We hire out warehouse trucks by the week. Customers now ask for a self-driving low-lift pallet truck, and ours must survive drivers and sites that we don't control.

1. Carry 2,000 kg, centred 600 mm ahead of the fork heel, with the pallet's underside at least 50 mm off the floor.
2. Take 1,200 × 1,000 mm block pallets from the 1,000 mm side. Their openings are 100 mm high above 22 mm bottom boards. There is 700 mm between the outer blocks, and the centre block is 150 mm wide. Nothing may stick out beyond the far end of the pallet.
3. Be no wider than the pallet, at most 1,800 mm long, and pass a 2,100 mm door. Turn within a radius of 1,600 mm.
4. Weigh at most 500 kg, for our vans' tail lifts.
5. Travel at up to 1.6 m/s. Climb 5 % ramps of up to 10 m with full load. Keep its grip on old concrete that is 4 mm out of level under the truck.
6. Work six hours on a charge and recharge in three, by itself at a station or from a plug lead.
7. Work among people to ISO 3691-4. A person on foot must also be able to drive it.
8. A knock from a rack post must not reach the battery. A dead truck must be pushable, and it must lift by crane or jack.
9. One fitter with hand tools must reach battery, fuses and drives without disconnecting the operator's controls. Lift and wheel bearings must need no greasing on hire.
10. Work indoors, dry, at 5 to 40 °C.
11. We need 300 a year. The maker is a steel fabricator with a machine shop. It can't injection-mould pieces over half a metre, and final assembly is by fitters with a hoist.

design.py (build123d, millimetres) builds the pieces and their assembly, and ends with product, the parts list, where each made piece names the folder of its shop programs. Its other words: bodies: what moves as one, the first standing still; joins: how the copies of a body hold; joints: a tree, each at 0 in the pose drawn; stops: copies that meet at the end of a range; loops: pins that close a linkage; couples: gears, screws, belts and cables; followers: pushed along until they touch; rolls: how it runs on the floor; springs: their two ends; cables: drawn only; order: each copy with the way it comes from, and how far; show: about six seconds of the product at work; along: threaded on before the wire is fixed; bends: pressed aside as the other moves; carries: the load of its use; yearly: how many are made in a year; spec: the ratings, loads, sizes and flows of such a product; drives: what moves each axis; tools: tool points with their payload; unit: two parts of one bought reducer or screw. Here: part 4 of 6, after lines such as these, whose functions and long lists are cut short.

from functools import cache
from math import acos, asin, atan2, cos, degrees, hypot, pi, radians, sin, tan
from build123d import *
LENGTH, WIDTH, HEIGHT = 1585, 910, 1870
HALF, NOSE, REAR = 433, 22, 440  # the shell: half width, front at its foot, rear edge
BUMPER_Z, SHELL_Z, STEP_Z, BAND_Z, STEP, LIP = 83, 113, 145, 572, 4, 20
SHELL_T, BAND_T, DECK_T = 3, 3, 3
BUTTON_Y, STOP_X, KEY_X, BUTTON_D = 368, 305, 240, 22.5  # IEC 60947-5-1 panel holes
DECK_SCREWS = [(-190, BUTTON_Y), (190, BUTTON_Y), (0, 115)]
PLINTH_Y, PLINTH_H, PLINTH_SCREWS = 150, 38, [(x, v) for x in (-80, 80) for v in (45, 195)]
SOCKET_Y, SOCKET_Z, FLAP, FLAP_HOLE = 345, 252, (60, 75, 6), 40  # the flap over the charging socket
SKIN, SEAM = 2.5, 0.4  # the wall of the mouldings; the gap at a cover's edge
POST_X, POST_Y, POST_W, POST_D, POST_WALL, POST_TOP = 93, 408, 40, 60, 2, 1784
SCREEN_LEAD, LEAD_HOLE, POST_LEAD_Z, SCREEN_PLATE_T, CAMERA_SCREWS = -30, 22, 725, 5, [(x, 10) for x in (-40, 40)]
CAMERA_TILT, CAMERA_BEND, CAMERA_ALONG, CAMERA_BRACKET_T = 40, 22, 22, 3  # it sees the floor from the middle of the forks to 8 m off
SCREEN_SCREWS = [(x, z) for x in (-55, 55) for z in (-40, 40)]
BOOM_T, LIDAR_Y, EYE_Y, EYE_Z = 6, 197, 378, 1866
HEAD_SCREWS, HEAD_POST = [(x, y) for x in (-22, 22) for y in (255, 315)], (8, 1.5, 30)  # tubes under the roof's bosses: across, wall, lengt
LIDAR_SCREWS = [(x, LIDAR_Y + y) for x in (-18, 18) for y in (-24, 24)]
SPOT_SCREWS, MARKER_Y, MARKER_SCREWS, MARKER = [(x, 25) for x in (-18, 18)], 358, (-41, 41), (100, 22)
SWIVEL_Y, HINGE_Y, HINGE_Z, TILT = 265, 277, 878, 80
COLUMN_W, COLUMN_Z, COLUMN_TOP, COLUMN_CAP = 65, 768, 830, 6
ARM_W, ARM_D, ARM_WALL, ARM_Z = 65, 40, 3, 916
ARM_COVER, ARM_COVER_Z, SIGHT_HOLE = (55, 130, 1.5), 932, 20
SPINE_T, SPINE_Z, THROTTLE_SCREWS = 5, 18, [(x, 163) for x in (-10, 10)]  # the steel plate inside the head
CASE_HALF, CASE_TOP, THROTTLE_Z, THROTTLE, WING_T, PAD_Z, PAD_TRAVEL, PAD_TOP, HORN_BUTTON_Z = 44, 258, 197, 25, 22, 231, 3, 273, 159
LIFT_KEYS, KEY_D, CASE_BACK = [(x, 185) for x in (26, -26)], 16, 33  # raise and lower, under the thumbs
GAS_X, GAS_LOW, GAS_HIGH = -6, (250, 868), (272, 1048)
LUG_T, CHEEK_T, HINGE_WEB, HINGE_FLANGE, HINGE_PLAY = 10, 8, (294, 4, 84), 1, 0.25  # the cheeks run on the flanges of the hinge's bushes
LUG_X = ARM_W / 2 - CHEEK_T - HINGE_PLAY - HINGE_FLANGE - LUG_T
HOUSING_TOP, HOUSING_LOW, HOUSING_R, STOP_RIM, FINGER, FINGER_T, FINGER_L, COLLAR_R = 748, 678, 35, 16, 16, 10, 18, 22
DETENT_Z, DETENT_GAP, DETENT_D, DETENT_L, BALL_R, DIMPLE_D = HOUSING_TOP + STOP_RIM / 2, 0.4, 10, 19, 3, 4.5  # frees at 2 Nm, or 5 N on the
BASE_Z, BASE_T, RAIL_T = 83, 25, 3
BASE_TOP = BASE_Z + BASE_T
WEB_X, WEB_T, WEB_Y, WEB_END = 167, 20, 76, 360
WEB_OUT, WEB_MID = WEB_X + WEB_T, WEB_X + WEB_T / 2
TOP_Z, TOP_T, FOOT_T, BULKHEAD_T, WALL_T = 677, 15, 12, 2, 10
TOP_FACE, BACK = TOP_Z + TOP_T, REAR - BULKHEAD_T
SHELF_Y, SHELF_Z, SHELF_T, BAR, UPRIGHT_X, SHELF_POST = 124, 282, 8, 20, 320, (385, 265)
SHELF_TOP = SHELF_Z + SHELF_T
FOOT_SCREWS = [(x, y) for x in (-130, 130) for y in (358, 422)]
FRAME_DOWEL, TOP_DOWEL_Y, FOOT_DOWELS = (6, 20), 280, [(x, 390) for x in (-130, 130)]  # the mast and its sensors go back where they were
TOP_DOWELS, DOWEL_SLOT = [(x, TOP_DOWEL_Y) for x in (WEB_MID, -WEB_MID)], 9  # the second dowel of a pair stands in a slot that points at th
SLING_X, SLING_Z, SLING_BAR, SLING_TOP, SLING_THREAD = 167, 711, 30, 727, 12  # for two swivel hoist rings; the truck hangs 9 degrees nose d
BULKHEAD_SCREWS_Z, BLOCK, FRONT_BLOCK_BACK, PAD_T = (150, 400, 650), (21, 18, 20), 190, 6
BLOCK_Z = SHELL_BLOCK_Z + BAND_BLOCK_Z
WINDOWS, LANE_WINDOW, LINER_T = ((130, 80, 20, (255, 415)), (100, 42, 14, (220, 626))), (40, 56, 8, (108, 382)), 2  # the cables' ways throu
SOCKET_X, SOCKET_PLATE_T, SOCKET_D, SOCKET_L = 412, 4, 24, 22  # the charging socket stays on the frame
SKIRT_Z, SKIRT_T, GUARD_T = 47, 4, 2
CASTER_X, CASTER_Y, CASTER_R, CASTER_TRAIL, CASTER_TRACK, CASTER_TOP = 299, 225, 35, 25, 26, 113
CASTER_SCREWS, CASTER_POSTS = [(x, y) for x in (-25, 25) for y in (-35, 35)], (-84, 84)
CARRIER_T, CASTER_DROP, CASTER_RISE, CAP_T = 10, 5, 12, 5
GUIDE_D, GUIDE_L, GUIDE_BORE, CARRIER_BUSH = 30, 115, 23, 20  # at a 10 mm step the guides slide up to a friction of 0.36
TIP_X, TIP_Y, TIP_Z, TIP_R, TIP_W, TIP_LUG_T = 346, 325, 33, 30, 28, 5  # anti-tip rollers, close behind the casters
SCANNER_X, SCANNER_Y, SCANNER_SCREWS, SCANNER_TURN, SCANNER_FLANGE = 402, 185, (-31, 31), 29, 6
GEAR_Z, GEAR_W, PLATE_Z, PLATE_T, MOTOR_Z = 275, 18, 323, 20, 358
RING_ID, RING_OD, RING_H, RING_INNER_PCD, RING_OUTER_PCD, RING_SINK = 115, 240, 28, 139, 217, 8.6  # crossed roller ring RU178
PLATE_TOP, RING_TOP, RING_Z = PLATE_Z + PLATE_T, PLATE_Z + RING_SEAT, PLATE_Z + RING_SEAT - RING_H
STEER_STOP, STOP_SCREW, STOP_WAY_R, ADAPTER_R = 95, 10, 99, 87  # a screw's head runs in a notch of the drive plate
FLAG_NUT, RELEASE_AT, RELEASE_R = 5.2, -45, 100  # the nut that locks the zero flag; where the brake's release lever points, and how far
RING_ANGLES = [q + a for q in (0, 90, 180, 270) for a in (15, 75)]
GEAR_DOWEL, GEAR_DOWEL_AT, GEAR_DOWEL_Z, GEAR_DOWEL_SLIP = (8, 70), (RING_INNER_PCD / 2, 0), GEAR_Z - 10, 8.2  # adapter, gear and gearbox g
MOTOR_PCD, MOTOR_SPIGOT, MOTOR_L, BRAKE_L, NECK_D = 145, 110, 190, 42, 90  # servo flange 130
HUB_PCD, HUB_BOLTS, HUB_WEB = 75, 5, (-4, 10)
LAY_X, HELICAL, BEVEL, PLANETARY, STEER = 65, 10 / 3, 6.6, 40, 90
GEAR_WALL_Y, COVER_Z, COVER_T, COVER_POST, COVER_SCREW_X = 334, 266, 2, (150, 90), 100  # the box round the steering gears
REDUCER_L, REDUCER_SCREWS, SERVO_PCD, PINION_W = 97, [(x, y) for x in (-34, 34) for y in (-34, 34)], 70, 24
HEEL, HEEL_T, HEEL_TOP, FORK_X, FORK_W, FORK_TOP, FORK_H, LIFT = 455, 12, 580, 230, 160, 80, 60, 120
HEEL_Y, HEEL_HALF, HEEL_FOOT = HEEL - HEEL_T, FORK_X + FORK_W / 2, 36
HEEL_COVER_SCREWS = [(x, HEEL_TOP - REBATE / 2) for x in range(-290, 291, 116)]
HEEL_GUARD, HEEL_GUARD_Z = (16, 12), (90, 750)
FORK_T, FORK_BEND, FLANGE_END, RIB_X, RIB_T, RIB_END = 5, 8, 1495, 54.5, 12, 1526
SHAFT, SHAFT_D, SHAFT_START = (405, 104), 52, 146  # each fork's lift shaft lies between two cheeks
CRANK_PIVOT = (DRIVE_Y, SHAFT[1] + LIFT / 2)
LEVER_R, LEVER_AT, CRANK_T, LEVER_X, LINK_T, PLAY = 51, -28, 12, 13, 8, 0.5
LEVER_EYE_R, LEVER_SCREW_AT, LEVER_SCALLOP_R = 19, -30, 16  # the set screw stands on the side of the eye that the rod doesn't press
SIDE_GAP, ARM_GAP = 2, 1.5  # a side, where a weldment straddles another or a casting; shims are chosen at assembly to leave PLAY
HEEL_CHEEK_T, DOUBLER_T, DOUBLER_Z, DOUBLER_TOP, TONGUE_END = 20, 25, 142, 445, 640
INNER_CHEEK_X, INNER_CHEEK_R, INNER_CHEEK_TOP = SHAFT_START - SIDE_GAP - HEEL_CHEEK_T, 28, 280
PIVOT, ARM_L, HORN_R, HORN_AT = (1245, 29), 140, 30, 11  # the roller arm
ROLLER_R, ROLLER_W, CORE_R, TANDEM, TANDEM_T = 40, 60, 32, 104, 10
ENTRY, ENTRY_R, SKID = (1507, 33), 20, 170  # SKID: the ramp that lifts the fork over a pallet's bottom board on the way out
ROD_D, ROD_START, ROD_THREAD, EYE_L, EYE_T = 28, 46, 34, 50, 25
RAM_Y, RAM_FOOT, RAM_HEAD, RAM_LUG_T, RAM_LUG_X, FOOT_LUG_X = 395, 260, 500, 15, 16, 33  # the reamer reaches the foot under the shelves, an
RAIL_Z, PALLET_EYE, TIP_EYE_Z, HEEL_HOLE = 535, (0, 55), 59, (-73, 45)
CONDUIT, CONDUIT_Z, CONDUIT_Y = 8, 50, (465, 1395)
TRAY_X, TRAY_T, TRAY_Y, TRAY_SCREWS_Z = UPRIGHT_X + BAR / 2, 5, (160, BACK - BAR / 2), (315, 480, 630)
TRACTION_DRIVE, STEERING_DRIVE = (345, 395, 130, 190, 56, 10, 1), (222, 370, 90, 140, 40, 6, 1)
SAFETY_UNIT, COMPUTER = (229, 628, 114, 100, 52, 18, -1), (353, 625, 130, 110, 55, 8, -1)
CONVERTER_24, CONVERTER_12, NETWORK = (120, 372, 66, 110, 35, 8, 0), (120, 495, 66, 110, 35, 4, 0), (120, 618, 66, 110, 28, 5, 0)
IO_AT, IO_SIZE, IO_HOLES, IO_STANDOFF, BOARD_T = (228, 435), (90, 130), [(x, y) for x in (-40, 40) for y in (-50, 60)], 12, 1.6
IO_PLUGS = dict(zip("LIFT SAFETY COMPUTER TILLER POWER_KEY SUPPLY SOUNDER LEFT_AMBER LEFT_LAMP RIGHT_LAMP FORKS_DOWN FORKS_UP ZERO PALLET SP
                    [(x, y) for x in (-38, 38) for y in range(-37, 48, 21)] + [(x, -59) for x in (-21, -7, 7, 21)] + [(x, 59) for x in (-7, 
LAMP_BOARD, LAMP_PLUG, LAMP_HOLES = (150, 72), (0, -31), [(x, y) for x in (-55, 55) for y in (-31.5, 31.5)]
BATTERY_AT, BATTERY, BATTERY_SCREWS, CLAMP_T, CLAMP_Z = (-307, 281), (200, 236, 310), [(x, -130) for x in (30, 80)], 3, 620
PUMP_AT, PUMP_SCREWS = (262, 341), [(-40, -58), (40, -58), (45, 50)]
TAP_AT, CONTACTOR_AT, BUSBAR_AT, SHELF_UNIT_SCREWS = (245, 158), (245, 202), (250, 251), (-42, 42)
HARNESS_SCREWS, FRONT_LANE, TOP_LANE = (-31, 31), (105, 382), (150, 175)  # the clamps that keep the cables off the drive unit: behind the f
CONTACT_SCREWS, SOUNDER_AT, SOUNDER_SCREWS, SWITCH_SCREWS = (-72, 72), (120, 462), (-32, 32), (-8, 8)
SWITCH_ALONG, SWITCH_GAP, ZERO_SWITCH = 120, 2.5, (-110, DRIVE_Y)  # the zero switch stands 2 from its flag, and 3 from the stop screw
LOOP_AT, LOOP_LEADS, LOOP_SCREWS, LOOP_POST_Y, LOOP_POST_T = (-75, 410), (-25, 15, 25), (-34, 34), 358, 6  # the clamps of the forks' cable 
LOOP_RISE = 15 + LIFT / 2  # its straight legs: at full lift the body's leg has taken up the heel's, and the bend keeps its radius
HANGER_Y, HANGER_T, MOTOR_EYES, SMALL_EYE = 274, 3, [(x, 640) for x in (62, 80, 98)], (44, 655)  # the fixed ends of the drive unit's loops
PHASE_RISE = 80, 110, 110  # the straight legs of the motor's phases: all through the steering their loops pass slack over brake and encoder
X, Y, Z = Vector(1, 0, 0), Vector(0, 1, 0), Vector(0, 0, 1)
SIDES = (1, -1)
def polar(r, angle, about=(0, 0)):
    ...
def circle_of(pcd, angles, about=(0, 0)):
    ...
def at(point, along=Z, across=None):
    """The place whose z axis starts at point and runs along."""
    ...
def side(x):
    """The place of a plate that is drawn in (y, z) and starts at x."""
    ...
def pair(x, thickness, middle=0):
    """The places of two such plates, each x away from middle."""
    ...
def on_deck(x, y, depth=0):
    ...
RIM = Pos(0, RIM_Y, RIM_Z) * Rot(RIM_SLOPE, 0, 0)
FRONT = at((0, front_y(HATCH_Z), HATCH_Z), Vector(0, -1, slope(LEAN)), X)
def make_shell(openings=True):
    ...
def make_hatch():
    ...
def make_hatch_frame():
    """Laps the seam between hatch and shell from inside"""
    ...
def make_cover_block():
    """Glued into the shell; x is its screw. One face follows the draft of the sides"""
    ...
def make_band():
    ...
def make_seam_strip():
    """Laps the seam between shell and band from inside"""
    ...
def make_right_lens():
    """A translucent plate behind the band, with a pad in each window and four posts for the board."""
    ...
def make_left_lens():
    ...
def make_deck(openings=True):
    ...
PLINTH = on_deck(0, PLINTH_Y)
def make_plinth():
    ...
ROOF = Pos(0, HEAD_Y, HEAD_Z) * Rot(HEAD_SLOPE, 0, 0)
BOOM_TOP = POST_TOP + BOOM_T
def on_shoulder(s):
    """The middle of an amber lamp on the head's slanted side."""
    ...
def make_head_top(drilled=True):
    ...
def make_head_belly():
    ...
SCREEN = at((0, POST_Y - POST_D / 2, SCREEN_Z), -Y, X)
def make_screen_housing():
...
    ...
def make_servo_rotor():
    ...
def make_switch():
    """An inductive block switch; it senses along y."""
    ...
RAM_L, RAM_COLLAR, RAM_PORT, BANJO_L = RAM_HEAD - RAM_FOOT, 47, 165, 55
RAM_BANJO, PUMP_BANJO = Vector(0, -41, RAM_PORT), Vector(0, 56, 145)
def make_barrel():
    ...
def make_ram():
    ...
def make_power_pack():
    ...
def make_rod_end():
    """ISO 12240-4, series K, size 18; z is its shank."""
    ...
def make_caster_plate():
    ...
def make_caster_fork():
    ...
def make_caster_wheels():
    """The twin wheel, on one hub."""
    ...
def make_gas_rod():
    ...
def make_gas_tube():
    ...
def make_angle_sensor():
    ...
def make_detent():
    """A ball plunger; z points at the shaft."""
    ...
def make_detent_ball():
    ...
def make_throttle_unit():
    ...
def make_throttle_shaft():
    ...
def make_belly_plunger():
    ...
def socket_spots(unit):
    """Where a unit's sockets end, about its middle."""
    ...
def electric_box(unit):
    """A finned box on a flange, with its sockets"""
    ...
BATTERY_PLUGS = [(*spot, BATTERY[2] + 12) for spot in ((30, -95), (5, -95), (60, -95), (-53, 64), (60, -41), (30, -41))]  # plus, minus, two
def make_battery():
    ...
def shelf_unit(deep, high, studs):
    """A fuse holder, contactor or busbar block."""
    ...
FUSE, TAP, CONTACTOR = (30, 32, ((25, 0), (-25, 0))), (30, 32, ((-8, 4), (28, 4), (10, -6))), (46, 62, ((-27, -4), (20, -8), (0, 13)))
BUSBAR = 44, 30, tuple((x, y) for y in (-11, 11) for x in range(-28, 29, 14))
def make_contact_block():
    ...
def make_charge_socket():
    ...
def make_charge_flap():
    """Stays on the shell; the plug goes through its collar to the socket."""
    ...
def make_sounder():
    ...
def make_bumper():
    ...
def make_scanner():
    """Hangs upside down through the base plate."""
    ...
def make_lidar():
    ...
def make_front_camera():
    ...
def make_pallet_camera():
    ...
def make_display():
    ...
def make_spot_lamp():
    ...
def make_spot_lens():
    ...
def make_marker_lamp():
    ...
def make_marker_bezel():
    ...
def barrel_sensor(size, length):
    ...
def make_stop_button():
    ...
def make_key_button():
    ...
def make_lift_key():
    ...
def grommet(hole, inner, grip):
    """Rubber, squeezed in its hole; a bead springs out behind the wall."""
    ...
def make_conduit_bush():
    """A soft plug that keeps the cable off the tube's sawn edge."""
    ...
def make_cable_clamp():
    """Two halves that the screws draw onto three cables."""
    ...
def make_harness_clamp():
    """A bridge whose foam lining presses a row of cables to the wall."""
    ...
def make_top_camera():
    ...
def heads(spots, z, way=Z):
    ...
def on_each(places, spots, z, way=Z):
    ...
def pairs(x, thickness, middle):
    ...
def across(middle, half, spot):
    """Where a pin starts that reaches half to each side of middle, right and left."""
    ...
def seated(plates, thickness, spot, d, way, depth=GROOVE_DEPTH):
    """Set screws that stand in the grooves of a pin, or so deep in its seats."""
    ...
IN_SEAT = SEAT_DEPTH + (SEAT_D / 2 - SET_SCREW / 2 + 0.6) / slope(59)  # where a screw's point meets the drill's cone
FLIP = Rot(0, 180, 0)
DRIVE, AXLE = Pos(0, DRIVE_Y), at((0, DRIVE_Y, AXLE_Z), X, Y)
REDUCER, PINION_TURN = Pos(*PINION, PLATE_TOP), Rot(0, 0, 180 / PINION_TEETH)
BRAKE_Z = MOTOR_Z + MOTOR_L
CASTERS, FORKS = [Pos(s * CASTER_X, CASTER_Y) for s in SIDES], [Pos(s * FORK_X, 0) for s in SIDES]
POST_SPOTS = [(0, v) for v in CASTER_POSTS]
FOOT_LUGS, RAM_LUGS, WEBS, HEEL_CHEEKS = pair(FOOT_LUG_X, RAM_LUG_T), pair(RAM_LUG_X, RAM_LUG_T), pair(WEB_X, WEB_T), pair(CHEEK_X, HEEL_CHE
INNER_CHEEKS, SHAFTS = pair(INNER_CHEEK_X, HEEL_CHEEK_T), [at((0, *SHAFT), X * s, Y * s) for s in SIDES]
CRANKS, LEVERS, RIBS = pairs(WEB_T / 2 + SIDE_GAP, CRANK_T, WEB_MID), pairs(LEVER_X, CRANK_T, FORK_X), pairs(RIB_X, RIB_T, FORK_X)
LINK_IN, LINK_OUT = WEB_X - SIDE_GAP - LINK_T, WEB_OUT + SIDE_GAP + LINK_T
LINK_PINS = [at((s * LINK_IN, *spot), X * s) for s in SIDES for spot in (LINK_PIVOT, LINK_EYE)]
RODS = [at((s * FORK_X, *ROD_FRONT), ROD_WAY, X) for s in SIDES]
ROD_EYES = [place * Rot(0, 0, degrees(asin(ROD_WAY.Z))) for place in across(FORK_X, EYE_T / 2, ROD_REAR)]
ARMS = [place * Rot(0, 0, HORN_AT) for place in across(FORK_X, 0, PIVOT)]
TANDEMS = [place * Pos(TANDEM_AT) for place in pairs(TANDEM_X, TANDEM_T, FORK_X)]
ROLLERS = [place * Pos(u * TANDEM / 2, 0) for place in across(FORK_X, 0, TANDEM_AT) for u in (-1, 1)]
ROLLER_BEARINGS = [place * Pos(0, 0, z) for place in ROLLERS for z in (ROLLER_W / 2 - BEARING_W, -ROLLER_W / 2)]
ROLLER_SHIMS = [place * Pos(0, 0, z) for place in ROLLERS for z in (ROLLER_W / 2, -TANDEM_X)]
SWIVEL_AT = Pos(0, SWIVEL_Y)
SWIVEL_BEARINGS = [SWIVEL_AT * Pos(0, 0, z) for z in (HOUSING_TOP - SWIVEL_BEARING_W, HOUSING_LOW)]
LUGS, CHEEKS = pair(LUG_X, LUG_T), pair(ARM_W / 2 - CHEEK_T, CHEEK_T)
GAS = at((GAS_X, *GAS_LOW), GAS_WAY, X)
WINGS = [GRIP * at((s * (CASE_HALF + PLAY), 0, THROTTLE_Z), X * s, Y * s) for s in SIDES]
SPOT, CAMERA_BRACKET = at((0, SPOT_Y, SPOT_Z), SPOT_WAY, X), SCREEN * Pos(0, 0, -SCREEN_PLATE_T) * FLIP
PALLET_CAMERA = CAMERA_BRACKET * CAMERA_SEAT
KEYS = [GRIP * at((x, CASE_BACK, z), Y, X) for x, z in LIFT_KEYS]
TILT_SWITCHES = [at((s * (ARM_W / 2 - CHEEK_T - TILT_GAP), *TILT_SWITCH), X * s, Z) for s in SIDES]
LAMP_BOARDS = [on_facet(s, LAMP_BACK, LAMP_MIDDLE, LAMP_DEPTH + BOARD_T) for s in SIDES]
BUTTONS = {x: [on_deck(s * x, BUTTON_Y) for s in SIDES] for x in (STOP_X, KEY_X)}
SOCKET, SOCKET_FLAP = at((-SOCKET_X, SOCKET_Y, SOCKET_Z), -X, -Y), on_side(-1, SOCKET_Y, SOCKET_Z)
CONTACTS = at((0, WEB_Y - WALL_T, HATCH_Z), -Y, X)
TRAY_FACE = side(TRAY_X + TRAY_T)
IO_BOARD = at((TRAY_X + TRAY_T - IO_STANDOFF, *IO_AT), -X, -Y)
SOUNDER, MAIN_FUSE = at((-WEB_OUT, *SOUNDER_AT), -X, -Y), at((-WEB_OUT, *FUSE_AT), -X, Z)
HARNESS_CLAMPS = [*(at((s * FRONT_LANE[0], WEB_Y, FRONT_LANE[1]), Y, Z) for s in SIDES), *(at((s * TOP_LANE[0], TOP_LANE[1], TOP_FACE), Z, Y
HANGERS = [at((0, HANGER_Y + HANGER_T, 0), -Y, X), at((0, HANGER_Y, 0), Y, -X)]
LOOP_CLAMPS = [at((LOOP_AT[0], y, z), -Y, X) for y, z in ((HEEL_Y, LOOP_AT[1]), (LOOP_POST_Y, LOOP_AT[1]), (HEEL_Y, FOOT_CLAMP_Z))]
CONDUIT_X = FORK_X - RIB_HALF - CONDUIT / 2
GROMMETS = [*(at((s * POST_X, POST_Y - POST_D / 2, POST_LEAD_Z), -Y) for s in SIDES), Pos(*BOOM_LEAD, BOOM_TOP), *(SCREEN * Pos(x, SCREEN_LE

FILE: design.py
DETENT = SWIVEL_AT * at((0, -COLLAR_R - DETENT_GAP, DETENT_Z), Y)
BALL = DETENT * Pos(0, 0, DETENT_GAP - (BALL_R**2 - DIMPLE_D**2 / 4) ** 0.5)
SWITCHES = [*(at((-WEB_OUT, *spot), -X, (0, *polar(-1, angle))) for spot, angle in LIFT_SWITCHES), at((*ZERO_SWITCH, PLATE_TOP), Z, Y)]
SCANNERS = [Pos(s * SCANNER_X, SCANNER_Y, BASE_TOP) * Rot(0, 0, -s * SCANNER_TURN) for s in SIDES]
SIDE_BLOCKS = [(s, z) for z in BLOCK_Z for s in SIDES]

if __name__ == "__main__":
    assembly = Compound(children=[
        # Body frame
        Pos(0, 0, BASE_Z) * make_base_plate(),  # Base plate-1
        Pos(0, 0, BUMPER_Z) * make_bumper_rail(),  # Bumper rail-1
        WEBS[0] * make_right_web(),  # Right web-1
        WEBS[1] * make_left_web(),  # Left web-1
        WEBS[0] * liner(*WINDOWS[0]),  # Lower liner-1
        WEBS[0] * liner(*WINDOWS[1]),  # Upper liner-1
        WEBS[1] * liner(*LANE_WINDOW),  # Lane liner-1
        *[at(place.position, Z, Plane(place).x_dir) * make_block_pad() for place in FRONT_PADS],  # Block pad
        Pos(0, 0, PLATE_Z) * make_drive_plate(),  # Drive plate-1
        at((0, WEB_Y, 0), -Y, X) * make_front_wall(),  # Front wall-1
        at((0, GEAR_WALL_Y + WALL_T, 0), -Y, X) * make_gear_wall(),  # Gear wall-1
        *[Pos(*spot, COVER_Z) * make_cover_post() for spot in COVER_SCREWS[:2]],  # Cover post
        at((0, LOOP_POST_Y + LOOP_POST_T, 0), -Y, X) * make_loop_post(),  # Loop post-1
        *[place * make_foot_lug() for place in FOOT_LUGS],  # Foot lug
        Pos(0, 0, SHELF_Z) * make_right_shelf(),  # Right shelf-1
        Pos(0, 0, SHELF_Z) * make_left_shelf(),  # Left shelf-1
        *[Pos(s * UPRIGHT_X, BACK - BAR / 2, BASE_TOP) * make_upright() for s in SIDES],  # Upright
        *[Pos(s * SHELF_POST[0], SHELF_POST[1], BASE_TOP) * make_shelf_post() for s in SIDES],  # Shelf post
        Pos(UPRIGHT_X, TRAY_Y[0], SHELF_TOP) * make_tray_post(),  # Tray post-1
        Pos(*GUARD_POST, SHELF_TOP) * make_guard_post(),  # Guard post-1
        side(-SOCKET_X) * make_socket_plate(),  # Socket plate-1
        *[place * make_skirt() for place in (Pos(0, 0, SKIRT_Z), Pos(0, 0, BASE_Z) * FLIP)],  # Skirt
        *[place * make_scanner_guard() for place in (Pos(0, 0, SKIRT_Z - GUARD_T), Pos(0, 0, SKIRT_Z) * FLIP)],  # Scanner guard
        *[place * make_tip_lug() for place in pairs(TIP_HALF, TIP_LUG_T, TIP_X)],  # Tip lug
        *[place * make_tip_roller() for place in across(TIP_X, TIP_W / 2, (TIP_Y, TIP_Z))],  # Tip roller
        *[place * make_tip_sleeve() for place in across(TIP_X, TIP_REACH, (TIP_Y, TIP_Z))],  # Tip sleeve
        *[place * Pos(TIP_Y, TIP_Z) * sleeve(10.5, 20, 2) for place in pairs(TIP_REACH, 2, TIP_X)],  # Tip washer
        *[at((s * (TIP_X + TIP_REACH + 2), TIP_Y, TIP_Z), X * s) * button_screw(10, 60) for s in SIDES],  # Tip screw
        *[at((s * (TIP_X - TIP_REACH - 2), TIP_Y, TIP_Z), X * -s) * nut(10, 16, 11.4) for s in SIDES],  # Tip nut
        Pos(0, 0, TOP_Z) * make_top_plate(),  # Top plate-1
        Pos(0, DECK_POST_TOP.Y, TOP_FACE) * make_deck_post(),  # Deck post-1
        *[Pos(s * SLING_X, BACK - SLING_BAR / 2, TOP_FACE) * make_sling_block() for s in SIDES],  # Sling block
        *[at((s * SLING_X, REAR, SLING_Z), Y) * set_screw(SLING_THREAD, 20) for s in SIDES],  # Sling plug
        *[place * make_cable_hanger() for place in HANGERS],  # Cable hanger
        *[HANGERS[0] * Pos(*spot, HANGER_T) * grommet(12, 8.2, HANGER_T) for spot in MOTOR_EYES],  # Motor grommet
        *[place * Pos(*SMALL_EYE, HANGER_T) * grommet(10, 4.7, HANGER_T) for place in HANGERS],  # Small grommet
        *[place * cap_screw(8, 30) for place in heads(TOP_SCREWS, TOP_FACE)],  # Top plate screw
        *[Pos(*spot, TOP_Z - FRAME_DOWEL[1] / 2) * dowel(*FRAME_DOWEL) for spot in TOP_DOWELS],  # Top plate dowel
        *[Pos(*spot, TOP_FACE - FRAME_DOWEL[1] / 2) * dowel(*FRAME_DOWEL) for spot in FOOT_DOWELS],  # Mast dowel
        *[place * make_harness_clamp() for place in HARNESS_CLAMPS],  # Harness clamp
        *[place * button_screw(5, 20) for place in on_each(HARNESS_CLAMPS, [(u, 0) for u in HARNESS_SCREWS], 12)],  # Harness clamp screw
        make_bulkhead(),  # Bulkhead-1
        *[Pos(s * UPRIGHT_X, REAR + HEEL_GUARD[1] / 2, HEEL_GUARD_Z[0]) * make_heel_guard() for s in SIDES],  # Heel guard
        *[at((s * UPRIGHT_X, REAR + HEEL_GUARD[1], z), Y) * button_screw(5, 25) for s in SIDES for z in BULKHEAD_SCREWS_Z],  # Bulkhead screw
        *[on_deck(*spot, DECK_T + BULKHEAD_T) * FLIP * clinch_nut() for spot in DECK_SCREWS[:2]],  # Clinch nut
        Pos(0, 0, BUMPER_Z) * make_bumper(),  # Bumper-1
        # Casters
        *[place * make_caster_plate() for place in CASTERS],  # Caster plate
        *[place * make_caster_fork() for place in CASTERS],  # Caster fork
        *[place * at((0, CASTER_TRAIL, CASTER_R), X) * make_caster_wheels() for place in CASTERS],  # Caster wheel
        *[place * Pos(0, 0, CASTER_TOP) * make_caster_carrier() for place in CASTERS],  # Caster carrier
        *[place * cap_screw(8, 20) for place in on_each(CASTERS, CASTER_SCREWS, CASTER_TOP + CARRIER_T)],  # Caster screw
        *[place * make_guide_sleeve() for place in on_each(CASTERS, POST_SPOTS, CASTER_TOP)],  # Guide sleeve
        *[place * Pos(0, 0, z) * bush(20, CARRIER_BUSH) for place in on_each(CASTERS, POST_SPOTS, CASTER_TOP) for z in (0, GUIDE_L - CARRIER_BUSH)],  # Carrier bush
        *[place * make_caster_spring() for place in on_each(CASTERS, POST_SPOTS, CASTER_TOP + CARRIER_T)],  # Caster spring
        *[place * make_spring_post() for place in on_each(CASTERS, POST_SPOTS, BASE_TOP)],  # Spring post
        *[place * make_spring_cap() for place in on_each(CASTERS, POST_SPOTS, SPRING_TOP)],  # Spring cap
        *[place * cap_screw(10, 160) for place in on_each(CASTERS, POST_SPOTS, SPRING_TOP + CAP_T)],  # Spring post screw
        # Drive and steering
        DRIVE * Pos(0, 0, RING_Z) * make_outer_race(),  # Outer race-1
        DRIVE * Pos(0, 0, RING_Z) * make_inner_race(),  # Inner race-1
        *[DRIVE * place * cap_screw(8, 35) for place in heads(circle_of(RING_OUTER_PCD, RING_ANGLES), RING_Z + RING_SINK, -Z)],  # Race screw
        DRIVE * Pos(0, 0, RING_TOP) * make_motor_adapter(),  # Motor adapter-1
        DRIVE * Pos(0, 0, GEAR_Z) * make_steering_gear(),  # Steering gear-1
        DRIVE * Pos(*GEAR_DOWEL_AT, GEAR_DOWEL_Z) * dowel(*GEAR_DOWEL),  # Gear dowel-1
        *[DRIVE * place * cap_screw(8, 65) for place in heads(GEAR_SCREWS, RING_TOP + ADAPTER_SEAT)],  # Gear screw
        *[DRIVE * place * cap_screw(8, 90) for place in heads(GEARBOX_SCREWS, RING_TOP + ADAPTER_SEAT)],  # Gearbox screw
        DRIVE * at((-ADAPTER_R, 0, RING_TOP + FLAG_Z), -X, Y) * nut(6, 10, FLAG_NUT),  # Flag nut-1
        DRIVE * at((-ADAPTER_R - FLAG_NUT, 0, RING_TOP + FLAG_Z), -X) * cap_screw(6, 16),  # Flag screw-1
        DRIVE * at((-ADAPTER_R, 0, RING_TOP + STOP_Z), -X) * cap_screw(STOP_SCREW, 20),  # Steering stop-1
        DRIVE * make_gearbox_case(),  # Gearbox case-1
        DRIVE * make_gearbox_input(),  # Gearbox input-1
        DRIVE * Pos(LAY_X, 0) * make_gearbox_layshaft(),  # Gearbox layshaft-1
        AXLE * make_gearbox_output(),  # Gearbox output-1
        AXLE * make_wheel_hub(),  # Wheel hub-1
        AXLE * make_drive_tyre(),  # Drive tyre-1
        *[AXLE * place * cap_screw(10, 25) for place in heads(HUB_SPOTS, HUB_WEB[0], -Z)],  # Wheel screw
        DRIVE * Pos(0, 0, MOTOR_Z) * make_motor_stator(),  # Traction stator-1
        DRIVE * Pos(0, 0, MOTOR_Z) * make_motor_rotor(),  # Traction rotor-1
        *[DRIVE * place * cap_screw(8, 30) for place in heads(circle_of(MOTOR_PCD, range(45, 360, 90)), MOTOR_Z + 14)],  # Motor screw
        DRIVE * Pos(0, 0, BRAKE_Z) * make_brake(),  # Brake-1
        DRIVE * Pos(0, 0, BRAKE_Z) * make_brake_disc(),  # Brake disc-1
        *[DRIVE * place * cap_screw(6, 55) for place in heads(BRAKE_SCREWS, BRAKE_Z + BRAKE_L)],  # Brake screw
        DRIVE * Pos(0, 0, BRAKE_Z + BRAKE_L) * make_encoder(),  # Encoder-1
        *[DRIVE * place * cap_screw(3, 8) for place in heads(ENCODER_FEET, BRAKE_Z + BRAKE_L + 2)],  # Encoder screw
        REDUCER * make_reducer_case(),  # Reducer case-1
        REDUCER * make_reducer_input(),  # Reducer input-1
        REDUCER * PINION_TURN * make_reducer_output(),  # Reducer output-1
        *[REDUCER * place * cap_screw(6, 25) for place in heads(REDUCER_SCREWS, 12)],  # Reducer screw
        Pos(*PINION, PINION_Z) * PINION_TURN * make_steering_pinion(),  # Steering pinion-1
        at((*PINION, PINION_Z), -Z) * sleeve(6.6, 28, 3),  # Pinion washer-1
        at((*PINION, PINION_Z - 3), -Z) * cap_screw(6, 16),  # Pinion screw-1
        make_gear_cover(),  # Gear cover-1
        *[place * button_screw(5, 12) for place in heads(COVER_SCREWS, COVER_Z - COVER_T, -Z)],  # Gear cover screw
        REDUCER * Pos(0, 0, REDUCER_L) * make_servo_stator(),  # Steering stator-1
        REDUCER * Pos(0, 0, REDUCER_L) * make_servo_rotor(),  # Steering rotor-1
        *[REDUCER * place * cap_screw(5, 20) for place in heads(SERVO_SCREWS, REDUCER_L + 8)],  # Servo screw
        # Fork frame
        *[place * make_fork() for place in FORKS],  # Fork
        *[place * make_fork_rib() for place in RIBS],  # Fork rib
        *[place * Pos(0, 0, TIP_LOW) * make_fork_tip() for place in FORKS],  # Fork tip
        at((0, HEEL, 0), -Y, X) * make_heel_plate(),  # Heel plate-1
        *[place * make_heel_cheek() for place in HEEL_CHEEKS],  # Heel cheek
        *[place * make_inner_cheek() for place in INNER_CHEEKS],  # Inner cheek
        *[place * make_heel_doubler() for place in (at((0, HEEL_Y, 0), -Y, X), at((0, HEEL_Y - DOUBLER_T, 0), Y, -X))],  # Heel doubler
        *[place * make_link_lug() for place in WEBS],  # Link lug
        *[place * make_ram_lug() for place in RAM_LUGS],  # Ram lug
        Pos(0, 0, RAIL_Z) * make_heel_rail(),  # Heel rail-1
        make_heel_cover(),  # Heel cover-1
        *[at((x, HEEL_COVER_Y, z), Y) * button_screw(4, 8) for x, z in HEEL_COVER_SCREWS],  # Heel cover screw
        *[at((s * CONDUIT_X, CONDUIT_Y[0], CONDUIT_Z), Y, X) * make_conduit() for s in SIDES],  # Conduit
        *[at((s * CONDUIT_X, y, CONDUIT_Z), way, X) * make_conduit_bush() for s in SIDES for y, way in zip(CONDUIT_Y, (-Y, Y))],  # Conduit bush
        *[at((s * (FORK_X - RIB_X), *RIB_LEAD), X * s) * grommet(14, 11.4, RIB_T) for s in SIDES],  # Rib grommet
        *[place * make_cable_clamp() for place in LOOP_CLAMPS],  # Cable clamp
        *[place * cap_screw(5, 16) for place in on_each(LOOP_CLAMPS, [(u, 0) for u in LOOP_SCREWS], 10)],  # Cable clamp screw
        at((PALLET_EYE[0], HEEL, PALLET_EYE[1]), Y) * barrel_sensor(18, 50),  # Pallet sensor-1
        at((PALLET_EYE[0], HEEL_Y, PALLET_EYE[1]), -Y, X) * nut(18, 24, 4),  # Pallet sensor nut-1
        *[place * at((0, LENGTH - 2, TIP_EYE_Z), Y) * barrel_sensor(12, 30) for place in FORKS],  # Tip laser
        *[place * at((0, LENGTH - 2 - FORK_T, TIP_EYE_Z), -Y, X) * nut(12, 17, 4) for place in FORKS],  # Tip laser nut
        # Lift linkage
        Pos(0, RAM_Y, RAM_FOOT) * make_barrel(),  # Barrel-1
        Pos(0, RAM_Y, RAM_FOOT) * make_ram(),  # Ram-1
        FOOT_LUGS[1] * Pos(RAM_Y, RAM_FOOT) * make_foot_pin(),  # Foot pin-1
        *[place * set_screw() for place in seated(FOOT_LUGS, RAM_LUG_T, (RAM_Y, RAM_FOOT), 25, -Y)],  # Foot pin screw
        RAM_LUGS[1] * Pos(RAM_Y, RAM_HEAD) * make_ram_pin(),  # Ram pin-1
        *[place * set_screw() for place in seated(RAM_LUGS, RAM_LUG_T, (RAM_Y, RAM_HEAD), 25, Y)],  # Ram pin screw
        *[place * make_lift_shaft() for place in SHAFTS],  # Lift shaft
        side(0) * Pos(TIE_AT) * make_crank_tie(),  # Crank tie-1
        *[place * make_crank_plate() for place in CRANKS],  # Crank plate
        *[place * make_lever_plate() for place in LEVERS],  # Lever plate
        *[place * Pos(SHAFT) * bush(25, HEEL_CHEEK_T, 30) for place in HEEL_CHEEKS + INNER_CHEEKS],  # Shaft bush
        *[place * Pos(SHAFT) * shim(25, 35, SIDE_GAP) for place in pair(SHAFT_END, SIDE_GAP - PLAY)],  # Shaft shim
        *[place * Pos(0, 0, INNER_CHEEK_X) * make_shaft_pin() for place in SHAFTS],  # Shaft pin
        *[place * set_screw() for place in seated([side(s * x) for s in SIDES for x in SHAFT_SCREWS_X], 0, SHAFT, 25, Y)],  # Shaft pin screw
        *[place * Pos(CRANK_PIVOT) * bush(25, WEB_T) for place in WEBS],  # Crank bush
        *[place * make_crank_pin() for place in across(WEB_MID, CRANK_HALF, CRANK_PIVOT)],  # Crank pin
        *[place * Pos(CRANK_PIVOT) * shim(25, 35, SIDE_GAP) for place in pairs(WEB_T / 2 + PLAY, SIDE_GAP - PLAY, WEB_MID)],  # Crank shim
        *[place * set_screw() for place in seated(CRANKS, CRANK_T, CRANK_PIVOT, 25, -X)],  # Crank pin screw
        *[place * Pos(LINK_PIVOT) * bush(20, WEB_T) for place in WEBS],  # Web bush
        *[place * Pos(LINK_EYE) * bush(20, WEB_T, 25) for place in WEBS],  # Lug bush
        *[place * make_link_plate() for place in pair(LINK_IN, LINK_T)],  # Inner link plate
        *[place * make_link_plate() for place in pair(LINK_OUT - LINK_T, LINK_T)],  # Outer link plate
        *[place * make_link_pin() for place in LINK_PINS],  # Link pin
        *[place * Pos(0, 0, LINK_T) * shim(20, 28, SIDE_GAP) for place in LINK_PINS],  # Inner link shim
        *[place * Pos(0, 0, WEB_OUT + PLAY - LINK_IN) * shim(20, 28, SIDE_GAP) for place in LINK_PINS],  # Outer link shim
        *[place * sleeve(8.4, 24, 2, LINK_OUT - LINK_IN) for place in LINK_PINS],  # Link washer
        *[place * Pos(0, 0, LINK_OUT - LINK_IN + 2) * button_screw(8, 16) for place in LINK_PINS],  # Link screw
        *[place * make_rod_end() for place in RODS],  # Rod end
        *[place * Pos(0, 0, ROD_START - 9) * nut(18, 27, 9) for place in RODS],  # Rod nut
        *[place * Pos(0, 0, ROD_START) * make_push_rod() for place in RODS],  # Push rod
        *[place * make_rod_eye() for place in ROD_EYES],  # Rod eye
        *[place * bush(18, EYE_T, 22) for place in ROD_EYES],  # Eye bush

        *[place * Rot(0, 0, LEVER_SCREW_AT + 90) * make_rod_pin() for place in across(FORK_X, ROD_HALF, ROD_FRONT)],  # Lever pin
        *[place * set_screw() for place in seated(LEVERS, CRANK_T, ROD_FRONT, 18, LEVER_SCREW_WAY, IN_SEAT)],  # Lever pin screw
        # Load rollers
        *[place * make_roller_arm() for place in ARMS],  # Roller arm
        *[arm * Pos(0, 0, z) * bush(20, ARM_BUSH[1], ARM_BUSH[0]) for arm in ARMS for z in (ARM_HALF - ARM_BUSH[1], -ARM_HALF)],  # Arm bush
        *[arm * Pos(0, HORN_R, -ROD_HALF) * Rot(0, 0, ARM_SCREW_AT + 90) * make_rod_pin() for arm in ARMS],  # Horn pin
        *[arm * place * set_screw() for arm in ARMS for place in seated([Pos(0, 0, s * (ROD_HALF - CRANK_T / 2)) for s in SIDES], 0, (0, HORN_R), 18, ARM_SCREW_WAY, IN_SEAT)],  # Horn pin screw
        *[place * make_pivot_pin() for place in across(FORK_X, RIB_HALF, PIVOT)],  # Pivot pin
        *[place * Pos(PIVOT) * shim(20, 28, ARM_GAP) for place in pairs(ARM_HALF + PLAY, ARM_GAP - PLAY, FORK_X)],  # Arm shim
        *[place * set_screw() for place in seated(RIBS, RIB_T, PIVOT, 20, -Y, IN_SEAT)],  # Pivot pin screw
        *[place * make_tandem_pin() for place in across(FORK_X, ARM_HALF, TANDEM_AT)],  # Tandem pin
        *[arm * place * set_screw() for arm in ARMS for place in seated([Pos(0, 0, s * (ARM_HALF - ARM_CHEEK / 2)) for s in SIDES], 0, ARM_TIP, 20, -Y)],  # Tandem pin screw
        *[place * make_tandem_plate() for place in TANDEMS],  # Tandem plate
        *[place * bush(20, TANDEM_T) for place in TANDEMS],  # Tandem bush
        *[place * make_roller_axle() for place in ROLLERS],  # Roller axle
        *[screw * set_screw() for place in TANDEMS for u in (-1, 1) for screw in seated([place], TANDEM_T, (u * TANDEM / 2, 0), 16, Y)],  # Axle screw
        *[place * sleeve(20, 28.6, BEARING_W) for place in ROLLER_BEARINGS],  # Roller inner ring
        *[place * sleeve(28.6, 47, BEARING_W) for place in ROLLER_BEARINGS],  # Roller outer ring
        *[place * shim(*ROLLER_SHIM, play=0) for place in ROLLER_SHIMS],  # Roller shim
        *[place * make_roller_core() for place in ROLLERS],  # Roller core
        *[place * make_roller_tyre() for place in ROLLERS],  # Roller tyre
        *[place * make_entry_roller() for place in across(FORK_X, ARM_HALF, ENTRY)],  # Entry roller
        *[place * make_entry_axle() for place in across(FORK_X, RIB_HALF, ENTRY)],  # Entry axle
        *[place * Pos(ENTRY) * shim(12, 18, ARM_GAP) for place in pairs(ARM_HALF + PLAY, ARM_GAP - PLAY, FORK_X)],  # Entry shim
        *[place * set_screw() for place in seated(RIBS, RIB_T, ENTRY, 12, -Y)],  # Entry axle screw
        # Electrics and hydraulics
        side(TRAY_X) * make_tray(),  # Tray-1
        *[TRAY_FACE * Pos(y, z) * cap_screw(5, 16) for y in TRAY_Y for z in TRAY_SCREWS_Z],  # Tray screw
        TRAY_FACE * Pos(TRACTION_DRIVE[:2]) * electric_box(TRACTION_DRIVE),  # Traction drive-1
        TRAY_FACE * Pos(STEERING_DRIVE[:2]) * electric_box(STEERING_DRIVE),  # Steering drive-1
        TRAY_FACE * Pos(SAFETY_UNIT[:2]) * electric_box(SAFETY_UNIT),  # Safety controller-1
        TRAY_FACE * Pos(COMPUTER[:2]) * electric_box(COMPUTER),  # Computer-1
        *[TRAY_FACE * Pos(*spot, 3) * cap_screw(4, 8) for unit in (TRACTION_DRIVE, STEERING_DRIVE, SAFETY_UNIT, COMPUTER) for spot in unit_screws(unit)],  # Tray unit screw
        *[IO_BOARD * Pos(*spot, -IO_STANDOFF) * sleeve(3, 4.2, IO_STANDOFF) for spot in IO_HOLES],  # Standoff
        IO_BOARD * make_io_board(),  # IO board-1
        *[IO_BOARD * place * cap_screw(3, 8) for place in heads(IO_HOLES, BOARD_T)],  # IO board screw
        side(WEB_OUT) * Pos(CONVERTER_24[:2]) * electric_box(CONVERTER_24),  # Converter 24 V-1
        side(WEB_OUT) * Pos(CONVERTER_12[:2]) * electric_box(CONVERTER_12),  # Converter 12 V-1
        side(WEB_OUT) * Pos(NETWORK[:2]) * electric_box(NETWORK),  # Network router-1
        *[side(WEB_OUT) * Pos(*spot, 3) * cap_screw(4, 12) for unit in (CONVERTER_24, CONVERTER_12, NETWORK) for spot in unit_screws(unit)],  # Web unit screw
        MAIN_FUSE * shelf_unit(*FUSE),  # Main fuse-1
        *[MAIN_FUSE * Pos(u, 0, 4) * cap_screw(5, 12) for u in SHELF_UNIT_SCREWS],  # Main fuse screw
        Pos(*TAP_AT, SHELF_TOP) * shelf_unit(*TAP),  # Control fuse-1
        Pos(*CONTACTOR_AT, SHELF_TOP) * shelf_unit(*CONTACTOR),  # Contactor-1
        Pos(*BUSBAR_AT, SHELF_TOP) * shelf_unit(*BUSBAR),  # Busbar-1
        *[Pos(x + u, y, SHELF_TOP + 4) * cap_screw(5, 12) for x, y in (TAP_AT, CONTACTOR_AT, BUSBAR_AT) for u in SHELF_UNIT_SCREWS],  # Shelf unit screw
        Pos(*PUMP_AT, SHELF_TOP) * make_power_pack(),  # Power pack-1
        *[place * cap_screw(8, 16) for place in heads(shifted(PUMP_SCREWS, PUMP_AT), SHELF_TOP + 8)],  # Power pack screw
        Pos(*BATTERY_AT, SHELF_TOP) * make_battery(),  # Battery-1
        *[place * cap_screw(8, 16) for place in heads(shifted(BATTERY_SCREWS, BATTERY_AT), SHELF_TOP + SHELF_T)],  # Battery screw
        Pos(-UPRIGHT_X, 0) * make_battery_clamp(),  # Battery clamp-1
        *[place * cap_screw(6, 12) for place in (Pos(-UPRIGHT_X, CLAMP_Y, BATTERY_TOP + CLAMP_T), at((-UPRIGHT_X, BACK - BAR - CLAMP_T, CLAMP_Z), -Y))],  # Clamp screw
        make_battery_guard(),  # Battery guard-1
        *[place * button_screw(6, 12) for place in ARMOUR_SCREWS],  # Battery guard screw
        SOCKET * make_charge_socket(),  # Charge socket-1
        SOCKET * sleeve(SOCKET_D, 32, 4, -SOCKET_PLATE_T - 4),  # Socket nut-1
        CONTACTS * make_contact_block(),  # Contact block-1
        *[CONTACTS * Pos(x, 0, 4) * cap_screw(5, 12) for x in CONTACT_SCREWS],  # Contact block screw
        SOUNDER * make_sounder(),  # Sounder-1
        *[SOUNDER * Pos(0, v, 3) * cap_screw(4, 12) for v in SOUNDER_SCREWS],  # Sounder screw
        *[place * make_switch() for place in SWITCHES],  # Position switch
        *[place * cap_screw(3, 20) for place in on_each(SWITCHES, [(u, 0) for u in SWITCH_SCREWS], 12)],  # Switch screw
        *[place * make_scanner() for place in SCANNERS],  # Scanner
        *[place * button_screw(4, 30) for place in heads(SCANNER_SPOTS, BASE_Z, -Z)],  # Scanner screw
        # Covers
        make_shell(),  # Shell-1
        FRONT * Pos(0, 0, -SHELL_T) * make_hatch(),  # Hatch-1
        FRONT * Pos(0, 0, -2 * SHELL_T) * make_hatch_frame(),  # Hatch frame-1
        *[at((s * BLOCK_X, BACK, z - s * BLOCK[2] / 2), Z * s, -Y) * make_cover_block() for s, z in SIDE_BLOCKS],  # Side block
        *[at((s * BLOCK_X, BACK, z), Y) * sleeve(5, 6, 8, -8) for s, z in SIDE_BLOCKS],  # Side insert
        *[at((s * BLOCK_X, REAR, z), Y) * button_screw(5, 12) for s, z in SIDE_BLOCKS],  # Side block screw
        *[place * at((BLOCK[2] / 2, PAD_T, 0), -X, Y) * make_cover_block() for place in FRONT_PADS],  # Front block
        *[at(point, -Z) * sleeve(5, 6, 8, -8) for point in FRONT_BLOCKS],  # Front insert
        *[at(point - Z * (BASE_T + PAD_T), -Z) * button_screw(5, 40) for point in FRONT_BLOCKS],  # Front block screw
        SOCKET_FLAP * make_charge_flap(),  # Charge flap-1
        SOCKET_FLAP * sleeve(FLAP_HOLE, 48, 4, -SHELL_T - 4),  # Flap nut-1
        make_seam_strip(),  # Seam strip-1
        make_band(),  # Band-1
        make_right_lens(),  # Right lens-1
        make_left_lens(),  # Left lens-1
        *[place * make_lamp_board() for place in LAMP_BOARDS],  # Lamp board
        *[place * tapping_screw(2.9, 9.5) for place in on_each(LAMP_BOARDS, LAMP_HOLES, 0, -Z)],  # Lamp board screw
        RIM * make_deck(),  # Deck-1
        *[on_deck(*spot) * button_screw(5, 10) for spot in DECK_SCREWS],  # Deck screw
        PLINTH * make_plinth(),  # Plinth-1
        *[PLINTH * place * tapping_screw(4.2, 16) for place in heads(PLINTH_SCREWS, -DECK_T, -Z)],  # Plinth screw
        *[place * make_stop_button() for place in BUTTONS[STOP_X]],  # Stop button
        *[place * sleeve(22.2, 40, 1) for place in BUTTONS[STOP_X]],  # Legend ring
        *[place * make_key_button() for place in BUTTONS[KEY_X]],  # Push button
        *[place * sleeve(22, 30, 5, -DECK_T - 5) for place in BUTTONS[STOP_X] + BUTTONS[KEY_X]],  # Button nut
        # Mast, screen and head
        Pos(0, 0, TOP_FACE) * make_mast_foot(),  # Mast foot-1
        *[place * cap_screw(8, 25) for place in heads(FOOT_SCREWS, POST_Z)],  # Mast screw
        *[Pos(s * POST_X, POST_Y, POST_Z) * make_mast_post() for s in SIDES],  # Mast post
        SCREEN * Pos(0, 0, -SCREEN_PLATE_T) * make_screen_plate(),  # Screen plate-1
        Pos(0, 0, POST_TOP) * make_boom(),  # Boom-1
        *[place * make_head_post() for place in heads(HEAD_SCREWS, BOOM_TOP)],  # Head post
        SCREEN * make_screen_housing(),  # Screen housing-1
        *[place * grommet(LEAD_HOLE, 19.4, SCREEN_PLATE_T + SKIN) for place in GROMMETS],  # Mast grommet
        SCREEN * make_display(),  # Display-1
        *[SCREEN * place * tapping_screw(4.2, 16) for place in heads(SCREEN_SCREWS, -SCREEN_PLATE_T, -Z)],  # Screen screw
        CAMERA_BRACKET * make_camera_bracket(),  # Camera bracket-1
        *[place * button_screw(4, 6) for place in on_each([CAMERA_BRACKET], CAMERA_SCREWS, CAMERA_BRACKET_T)],  # Camera bracket screw
        PALLET_CAMERA * make_pallet_camera(),  # Pallet camera-1
        *[PALLET_CAMERA * Pos(x, 0, 4) * button_screw(4, 8) for x, _ in CAMERA_SCREWS],  # Pallet camera screw
        Pos(0, LIDAR_Y, POST_TOP) * make_lidar(),  # Lidar-1
        *[place * cap_screw(3, 12) for place in heads(LIDAR_SCREWS, BOOM_TOP)],  # Lidar screw
        Pos(0, 0, BOOM_TOP) * make_front_camera(),  # Front camera-1
        *[place * cap_screw(3, 8) for place in heads(FRONT_CAMERA_SCREWS, BOOM_TOP + 3)],  # Front camera screw
        make_head_top(),  # Head top-1
        make_head_belly(),  # Head belly-1
        *[place * tapping_screw(4.2, 50) for place in heads(HEAD_SCREWS, POST_TOP - 3, -Z)],  # Head screw
        Pos(0, EYE_Y, EYE_Z) * make_top_camera(),  # Top camera-1
        Pos(0, EYE_Y, EYE_Z) * sleeve(30, 38, 4, -SKIN - 4),  # Top camera nut-1
        *[on_shoulder(s) * make_marker_lamp() for s in SIDES],  # Amber lamp
        *[on_shoulder(s) * make_marker_bezel() for s in SIDES],  # Amber lamp bezel
        *[place * cap_screw(3, 8) for place in on_each(map(on_shoulder, SIDES), [(u, 0) for u in MARKER_SCREWS], -SKIN, -Z)],  # Amber lamp screw
        ROOF * make_spot_bracket(),  # Spot bracket-1
        *[ROOF * place * button_screw(4, 10) for place in heads(SPOT_SCREWS, BRACKET_T)],  # Bracket screw
        *[ROOF * place * nut(4, 7, 3.2) for place in heads(SPOT_SCREWS, -SKIN, -Z)],  # Bracket nut
        SPOT * make_spot_lamp(),  # Spot lamp-1
        SPOT * make_spot_lens(),  # Spot lens-1
        *[SPOT * at((s * (SPOT_HALF + BRACKET_T), 0, 0), X * s) * button_screw(5, 10) for s in SIDES],  # Spot screw
        # Tiller
        SWIVEL_AT * Pos(0, 0, HOUSING_LOW) * make_swivel_housing(),  # Swivel housing-1
        *[SWIVEL_AT * place * cap_screw(8, 25) for place in heads(HOUSING_SCREWS, TOP_FACE + 10)],  # Housing screw
        *[place * sleeve(25, 32, SWIVEL_BEARING_W) for place in SWIVEL_BEARINGS],  # Swivel inner ring
        *[place * sleeve(32, 47, SWIVEL_BEARING_W) for place in SWIVEL_BEARINGS],  # Swivel outer ring
        DETENT * make_detent(),  # Detent-1
        BALL * make_detent_ball(),  # Detent ball-1
        SWIVEL_AT * at((0, 0, COLUMN_TOP), -Z, X) * make_swivel_shaft(),  # Swivel shaft-1
        SWIVEL_AT * Pos(0, COLLAR_R + FINGER_T / 2, COLUMN_Z - FINGER_L) * make_swivel_finger(),  # Swivel finger-1
        SWIVEL_AT * Pos(0, 0, NUT_Z) * sleeve(25, 38, 7),  # Swivel nut-1
        SWIVEL_AT * Pos(0, 0, RING_LOW) * sleeve(22.06, 34, 10),  # Magnet ring-1
        SWIVEL_AT * Pos(0, 0, HOUSING_LOW) * make_angle_sensor(),  # Angle sensor-1
        *[SWIVEL_AT * place * cap_screw(3, 30) for place in heads(ENCODER_SCREWS, HOUSING_LOW - 25, -Z)],  # Angle sensor screw
        *[SWIVEL_AT * Pos(0, 0, z) * make_column_cap() for z in (COLUMN_Z, COLUMN_TOP - COLUMN_CAP)],  # Column cap
        SWIVEL_AT * Pos(0, 0, COLUMN_Z + COLUMN_CAP) * make_column(),  # Column-1
        *[place * make_hinge_lug() for place in LUGS],  # Hinge lug
        at((0, HINGE_WEB[0], COLUMN_TOP), -Y, X) * make_hinge_web(),  # Hinge web-1
        *[at((s * (LUG_X + LUG_T), *HINGE), X * s) * make_hinge_bush() for s in SIDES],  # Hinge bush
        *[place * barrel_sensor(8, 18) for place in TILT_SWITCHES],  # Tilt switch
        *[at((s * LUG_X, *TILT_SWITCH), X * -s, Z) * nut(8, 13, 4) for s in SIDES],  # Tilt switch nut
        CHEEKS[0] * make_right_cheek(),  # Right cheek-1
        CHEEKS[1] * make_left_cheek(),  # Left cheek-1
        CHEEKS[1] * Pos(HINGE) * make_hinge_pin(),  # Hinge pin-1
        *[place * set_screw() for place in seated(CHEEKS, CHEEK_T, HINGE, 16, X)],  # Hinge pin screw
        CHEEKS[1] * Pos(TILT_STOP) * dowel(10, ARM_W),  # Tilt stop-1
        SWIVEL_AT * Pos(0, 0, ARM_Z) * make_tiller_arm(),  # Tiller arm-1
        at((0, SWIVEL_Y - ARM_D / 2, ARM_COVER_Z + ARM_COVER[1] / 2), -Y, X) * make_arm_cover(),  # Arm cover-1
        GAS * make_gas_rod(),  # Gas spring rod-1
        GAS * make_gas_tube(),  # Gas spring tube-1
        side(-22.5) * Pos(GAS_LOW) * dowel(6, 45),  # Lower spring pin-1
        CHEEKS[1] * Pos(GAS_HIGH) * dowel(6, ARM_W),  # Upper spring pin-1
        GRIP * at((0, SPINE_T / 2, 0), -Y, X) * make_spine(),  # Spine-1
        *[GRIP * place * make_spine_gusset() for place in pair(SPINE_HALF, ARM_WALL)],  # Spine gusset
        GRIP * make_throttle_unit(),  # Throttle unit-1
        *[GRIP * at((x, -SPINE_T / 2 - 3, z), -Y) * cap_screw(4, 8) for x, z in THROTTLE_SCREWS],  # Throttle unit screw
        GRIP * at((0, 0, THROTTLE_Z), X, Y) * make_throttle_shaft(),  # Throttle shaft-1
        GRIP * make_belly_plunger(),  # Belly plunger-1
        GRIP * make_belly_pad(),  # Belly pad-1
        *[place * make_throttle_wing() for place in WINGS],  # Throttle wing
        *[place * Pos(0, 0, WING_T - 6) * cap_screw(4, 12) for place in WINGS],  # Wing screw
        GRIP * make_tiller_front(),  # Tiller front-1
        GRIP * make_tiller_back(),  # Tiller back-1
        *[place * make_lift_key() for place in KEYS],  # Lift key
        *[place * sleeve(KEY_D, 20, 4, -1.04 * SKIN - 4) for place in KEYS],  # Lift key nut
        *[GRIP * at((x, -SCREW_SEAT, z), -Y) * tapping_screw(3.5, 19) for x, z in CASE_SCREWS[-1]],  # Tiller front screw
        *[GRIP * at((x, SCREW_SEAT, z), Y) * tapping_screw(3.5, 19) for x, z in CASE_SCREWS[1]],  # Tiller back screw
    ])


# ================================================================ Wiring
def on(place, *point):
    return (place * Pos(*point)).position


def sockets(wall, unit):
    return [on(wall * Pos(unit[:2]), *spot) for spot in socket_spots(unit)]


def studs(place, unit):
    return [on(place, *spot, unit[1] + 10) for spot in unit[2]]


TRACTION_PORT, STEERING_PORT, SAFETY_PORT, COMPUTER_PORT = (sockets(TRAY_FACE, unit) for unit in (TRACTION_DRIVE, STEERING_DRIVE, SAFETY_UNIT, COMPUTER))
PORT_24V, PORT_12V, NETWORK_PORT = (sockets(side(WEB_OUT), unit) for unit in (CONVERTER_24, CONVERTER_12, NETWORK))
FUSE_STUD = studs(MAIN_FUSE, FUSE)
TAP_STUD, CONTACTOR_STUD, BUS = (studs(Pos(*spot, SHELF_TOP), unit) for spot, unit in ((TAP_AT, TAP), (CONTACTOR_AT, CONTACTOR), (BUSBAR_AT, BUSBAR)))
PLUS, MINUS = BUS[:5], BUS[5:]
BATTERY_PORT = [on(Pos(*BATTERY_AT, SHELF_TOP), *spot) for spot in BATTERY_PLUGS]
IO_PORT = {name: on(IO_BOARD, *spot, BOARD_T) for name, spot in IO_PLUGS.items()}
PUMP, MOTOR, SERVO_AT = Pos(*PUMP_AT, SHELF_TOP), DRIVE * Pos(0, 0, MOTOR_Z), REDUCER * Pos(0, 0, REDUCER_L)
RED, BLUE, ORANGE, SHEATH, DATA = "#b3261e rubber", "#1f3f8f rubber", "#e07a1e rubber", "black rubber", "#6b6f75 rubber"
CABLE_BEND = 3.8  # diameters


def front_lane(z, s=1):
    """Through both clamps behind the front wall, toward the side s."""
    return [(x, WEB_Y + 4.5, z) for x in (-FRONT_LANE[0] - 20, FRONT_LANE[0] + 40)][::s]


def top_lane(y):
    """Through both clamps on the top plate, from right to left."""
    return [(s * 205, y, TOP_FACE + 4) for s in SIDES]


def hose_end(place, middle, way):
    """Where the hose leaves a banjo's sleeve."""
    return [on(place, *(middle + way * length)) for length in (BANJO_L, BANJO_L + 1)]


def eye(spot, behind, s=1):
    """Rearward through a grommet of the right or left hanger."""
    return [(s * spot[0], HANGER_Y + y, spot[1]) for y in (-4, behind)]


def fork_loop(k):
    """Up through the clamp on the body, over in a free loop, and down through the clamp on the heel."""
    x, z = LOOP_AT[0] + LOOP_LEADS[k], LOOP_AT[1]
    return [(x, LOOP_POST_Y - 6, z - 28), (x, LOOP_POST_Y - 6, z + LOOP_RISE), "forks", (x, HEEL_Y - 6, z + LOOP_RISE)]


def tip_lead(s):
    """Along the conduit and through the rib to a tip laser."""
    turn, z = RIB_LEAD[0] + 2.5, RIB_LEAD[1]
    return [*((s * CONDUIT_X, y, CONDUIT_Z) for y in (420, 1420)), (s * 157.5, turn, z), (s * FORK_X, turn, TIP_EYE_Z), (s * FORK_X, LENGTH - 32, TIP_EYE_Z)]


def swivel_bore(x, y, *before):
    """Down through the swivel's shaft, off its axis by x and y."""
    y += SWIVEL_Y
    return ["column", *before, (x, y, before[-1][2] if before else COLUMN_TOP + 4), (x, y, HOUSING_LOW + 20), "body", (x, y, RING_LOW)]


def tilt_lead(s):
    """From the side of a tilt switch's tail."""
    return swivel_bore(s * 4, 0.4, (s * 7.5, TILT_SWITCH[0] - 4, TILT_SWITCH[1]))


def key_lead(x, z):
    """From a lift key's tail to the side of the throttle unit."""
    return [on(GRIP, u, y, z) for u, y in ((x, CASE_BACK - 22), (x, 1), (15 * x / abs(x), 1))]


def cable(d, finish, *points):
    """Runs from corner to corner with rounded bends. A body's name holds for the corners after it; between two bodies it hangs free."""
    runs, through, r = [["body"]], [], CABLE_BEND * d
    for point in points:
        runs.append([point]) if isinstance(point, str) else runs[-1].append(Vector(point))
    for body, *corners in (run for run in runs if len(run) > 1):
        ways = [(b - a).normalized() for a, b in zip(corners, corners[1:])]
        stations = [(corners[0], ways[0])]
        for corner, a, b in zip(corners[1:], ways, ways[1:]):
            half = radians(a.get_angle(b)) / 2
            crest = [(corner + (b - a).normalized() * r * (1 / cos(half) - 1), (a + b).normalized())] if half > 0.4 else []
            stations += [(corner - a * r * tan(half), a), *crest, (corner + b * r * tan(half), b)]
        through += [[body, [round(v, 2) for v in point], [round(v, 4) for v in way]] for point, way in [*stations, (corners[-1], ways[-1])]]
    return {"d": d, "finish": finish, "through": through}


CABLES = [
    cable(13, SHEATH, *hose_end(PUMP, PUMP_BANJO, -X), "barrel", *hose_end(Pos(0, RAM_Y, RAM_FOOT), RAM_BANJO, X)[::-1]),  # hydraulic hose, EN 857 2SC DN6: it bends at a radius of 100 and may go to 75
    cable(8, RED, BATTERY_PORT[0], (-277, 186, 662), (-277, 124, 662), (-277, 125, 585), FUSE_STUD[0]),  # battery plus

    cable(8, RED, FUSE_STUD[1], (-251, 125, 535), (-326, 131, 364), (-153, 116, 369), *front_lane(363), (125, 218, 371), (190, 207, 410), (237, 162, 346), TAP_STUD[0]),  # main fuse to the stud block
    cable(8, BLUE, BATTERY_PORT[1], (-302, 186, 642), (-294, 126, 654), (-254, 112, 400), (-160, 117, 381), *front_lane(401), (122, 207, 452), (222, 262, 355), MINUS[0]),  # battery minus
    cable(8, ORANGE, "drive unit", on(MOTOR, *MOTOR_PLUGS[0]), on(MOTOR, *MOTOR_PLUGS[0]) + Z * PHASE_RISE[0], "body", *eye(MOTOR_EYES[0], 62), (123, 298, 626), (168, 254, 621), (240, 250, 610), (349, 330, 534), (370.5, 365, 505), TRACTION_PORT[8]),  # traction motor, phase U
    cable(8, ORANGE, "drive unit", on(MOTOR, *MOTOR_PLUGS[1]), on(MOTOR, *MOTOR_PLUGS[1]) + Z * PHASE_RISE[1], "body", *eye(MOTOR_EYES[1], 50), (132, 309, 653), (165, 260, 634), (220, 239, 617), (296, 251, 579), (355.5, 365, 506), TRACTION_PORT[3]),  # traction motor, phase V
    cable(8, ORANGE, "drive unit", on(MOTOR, *MOTOR_PLUGS[2]), on(MOTOR, *MOTOR_PLUGS[2]) + Z * PHASE_RISE[2], "body", *eye(MOTOR_EYES[2], 38), (155, 302, 687), (164, 237, 628), (222, 232, 622), (299, 266, 600), (355.5, 385, 504), TRACTION_PORT[4]),  # traction motor, phase W
    cable(8, RED, TAP_STUD[1], (273, 162, 391), (218, 198, 395), CONTACTOR_STUD[0]),  # stud block to contactor
    cable(8, RED, CONTACTOR_STUD[1], (265, 194, 396), (222, 240, 396), PLUS[0]),  # contactor to busbar
    cable(8, RED, PLUS[4], (278, 240, 365), (298, 269, 504), (312, 284, 528), (355.5, 325, 514), TRACTION_PORT[1]),  # traction drive plus
    cable(8, BLUE, MINUS[4], (278, 262, 412), (326, 311, 527), (355.5, 345, 511), TRACTION_PORT[2]),  # traction drive minus
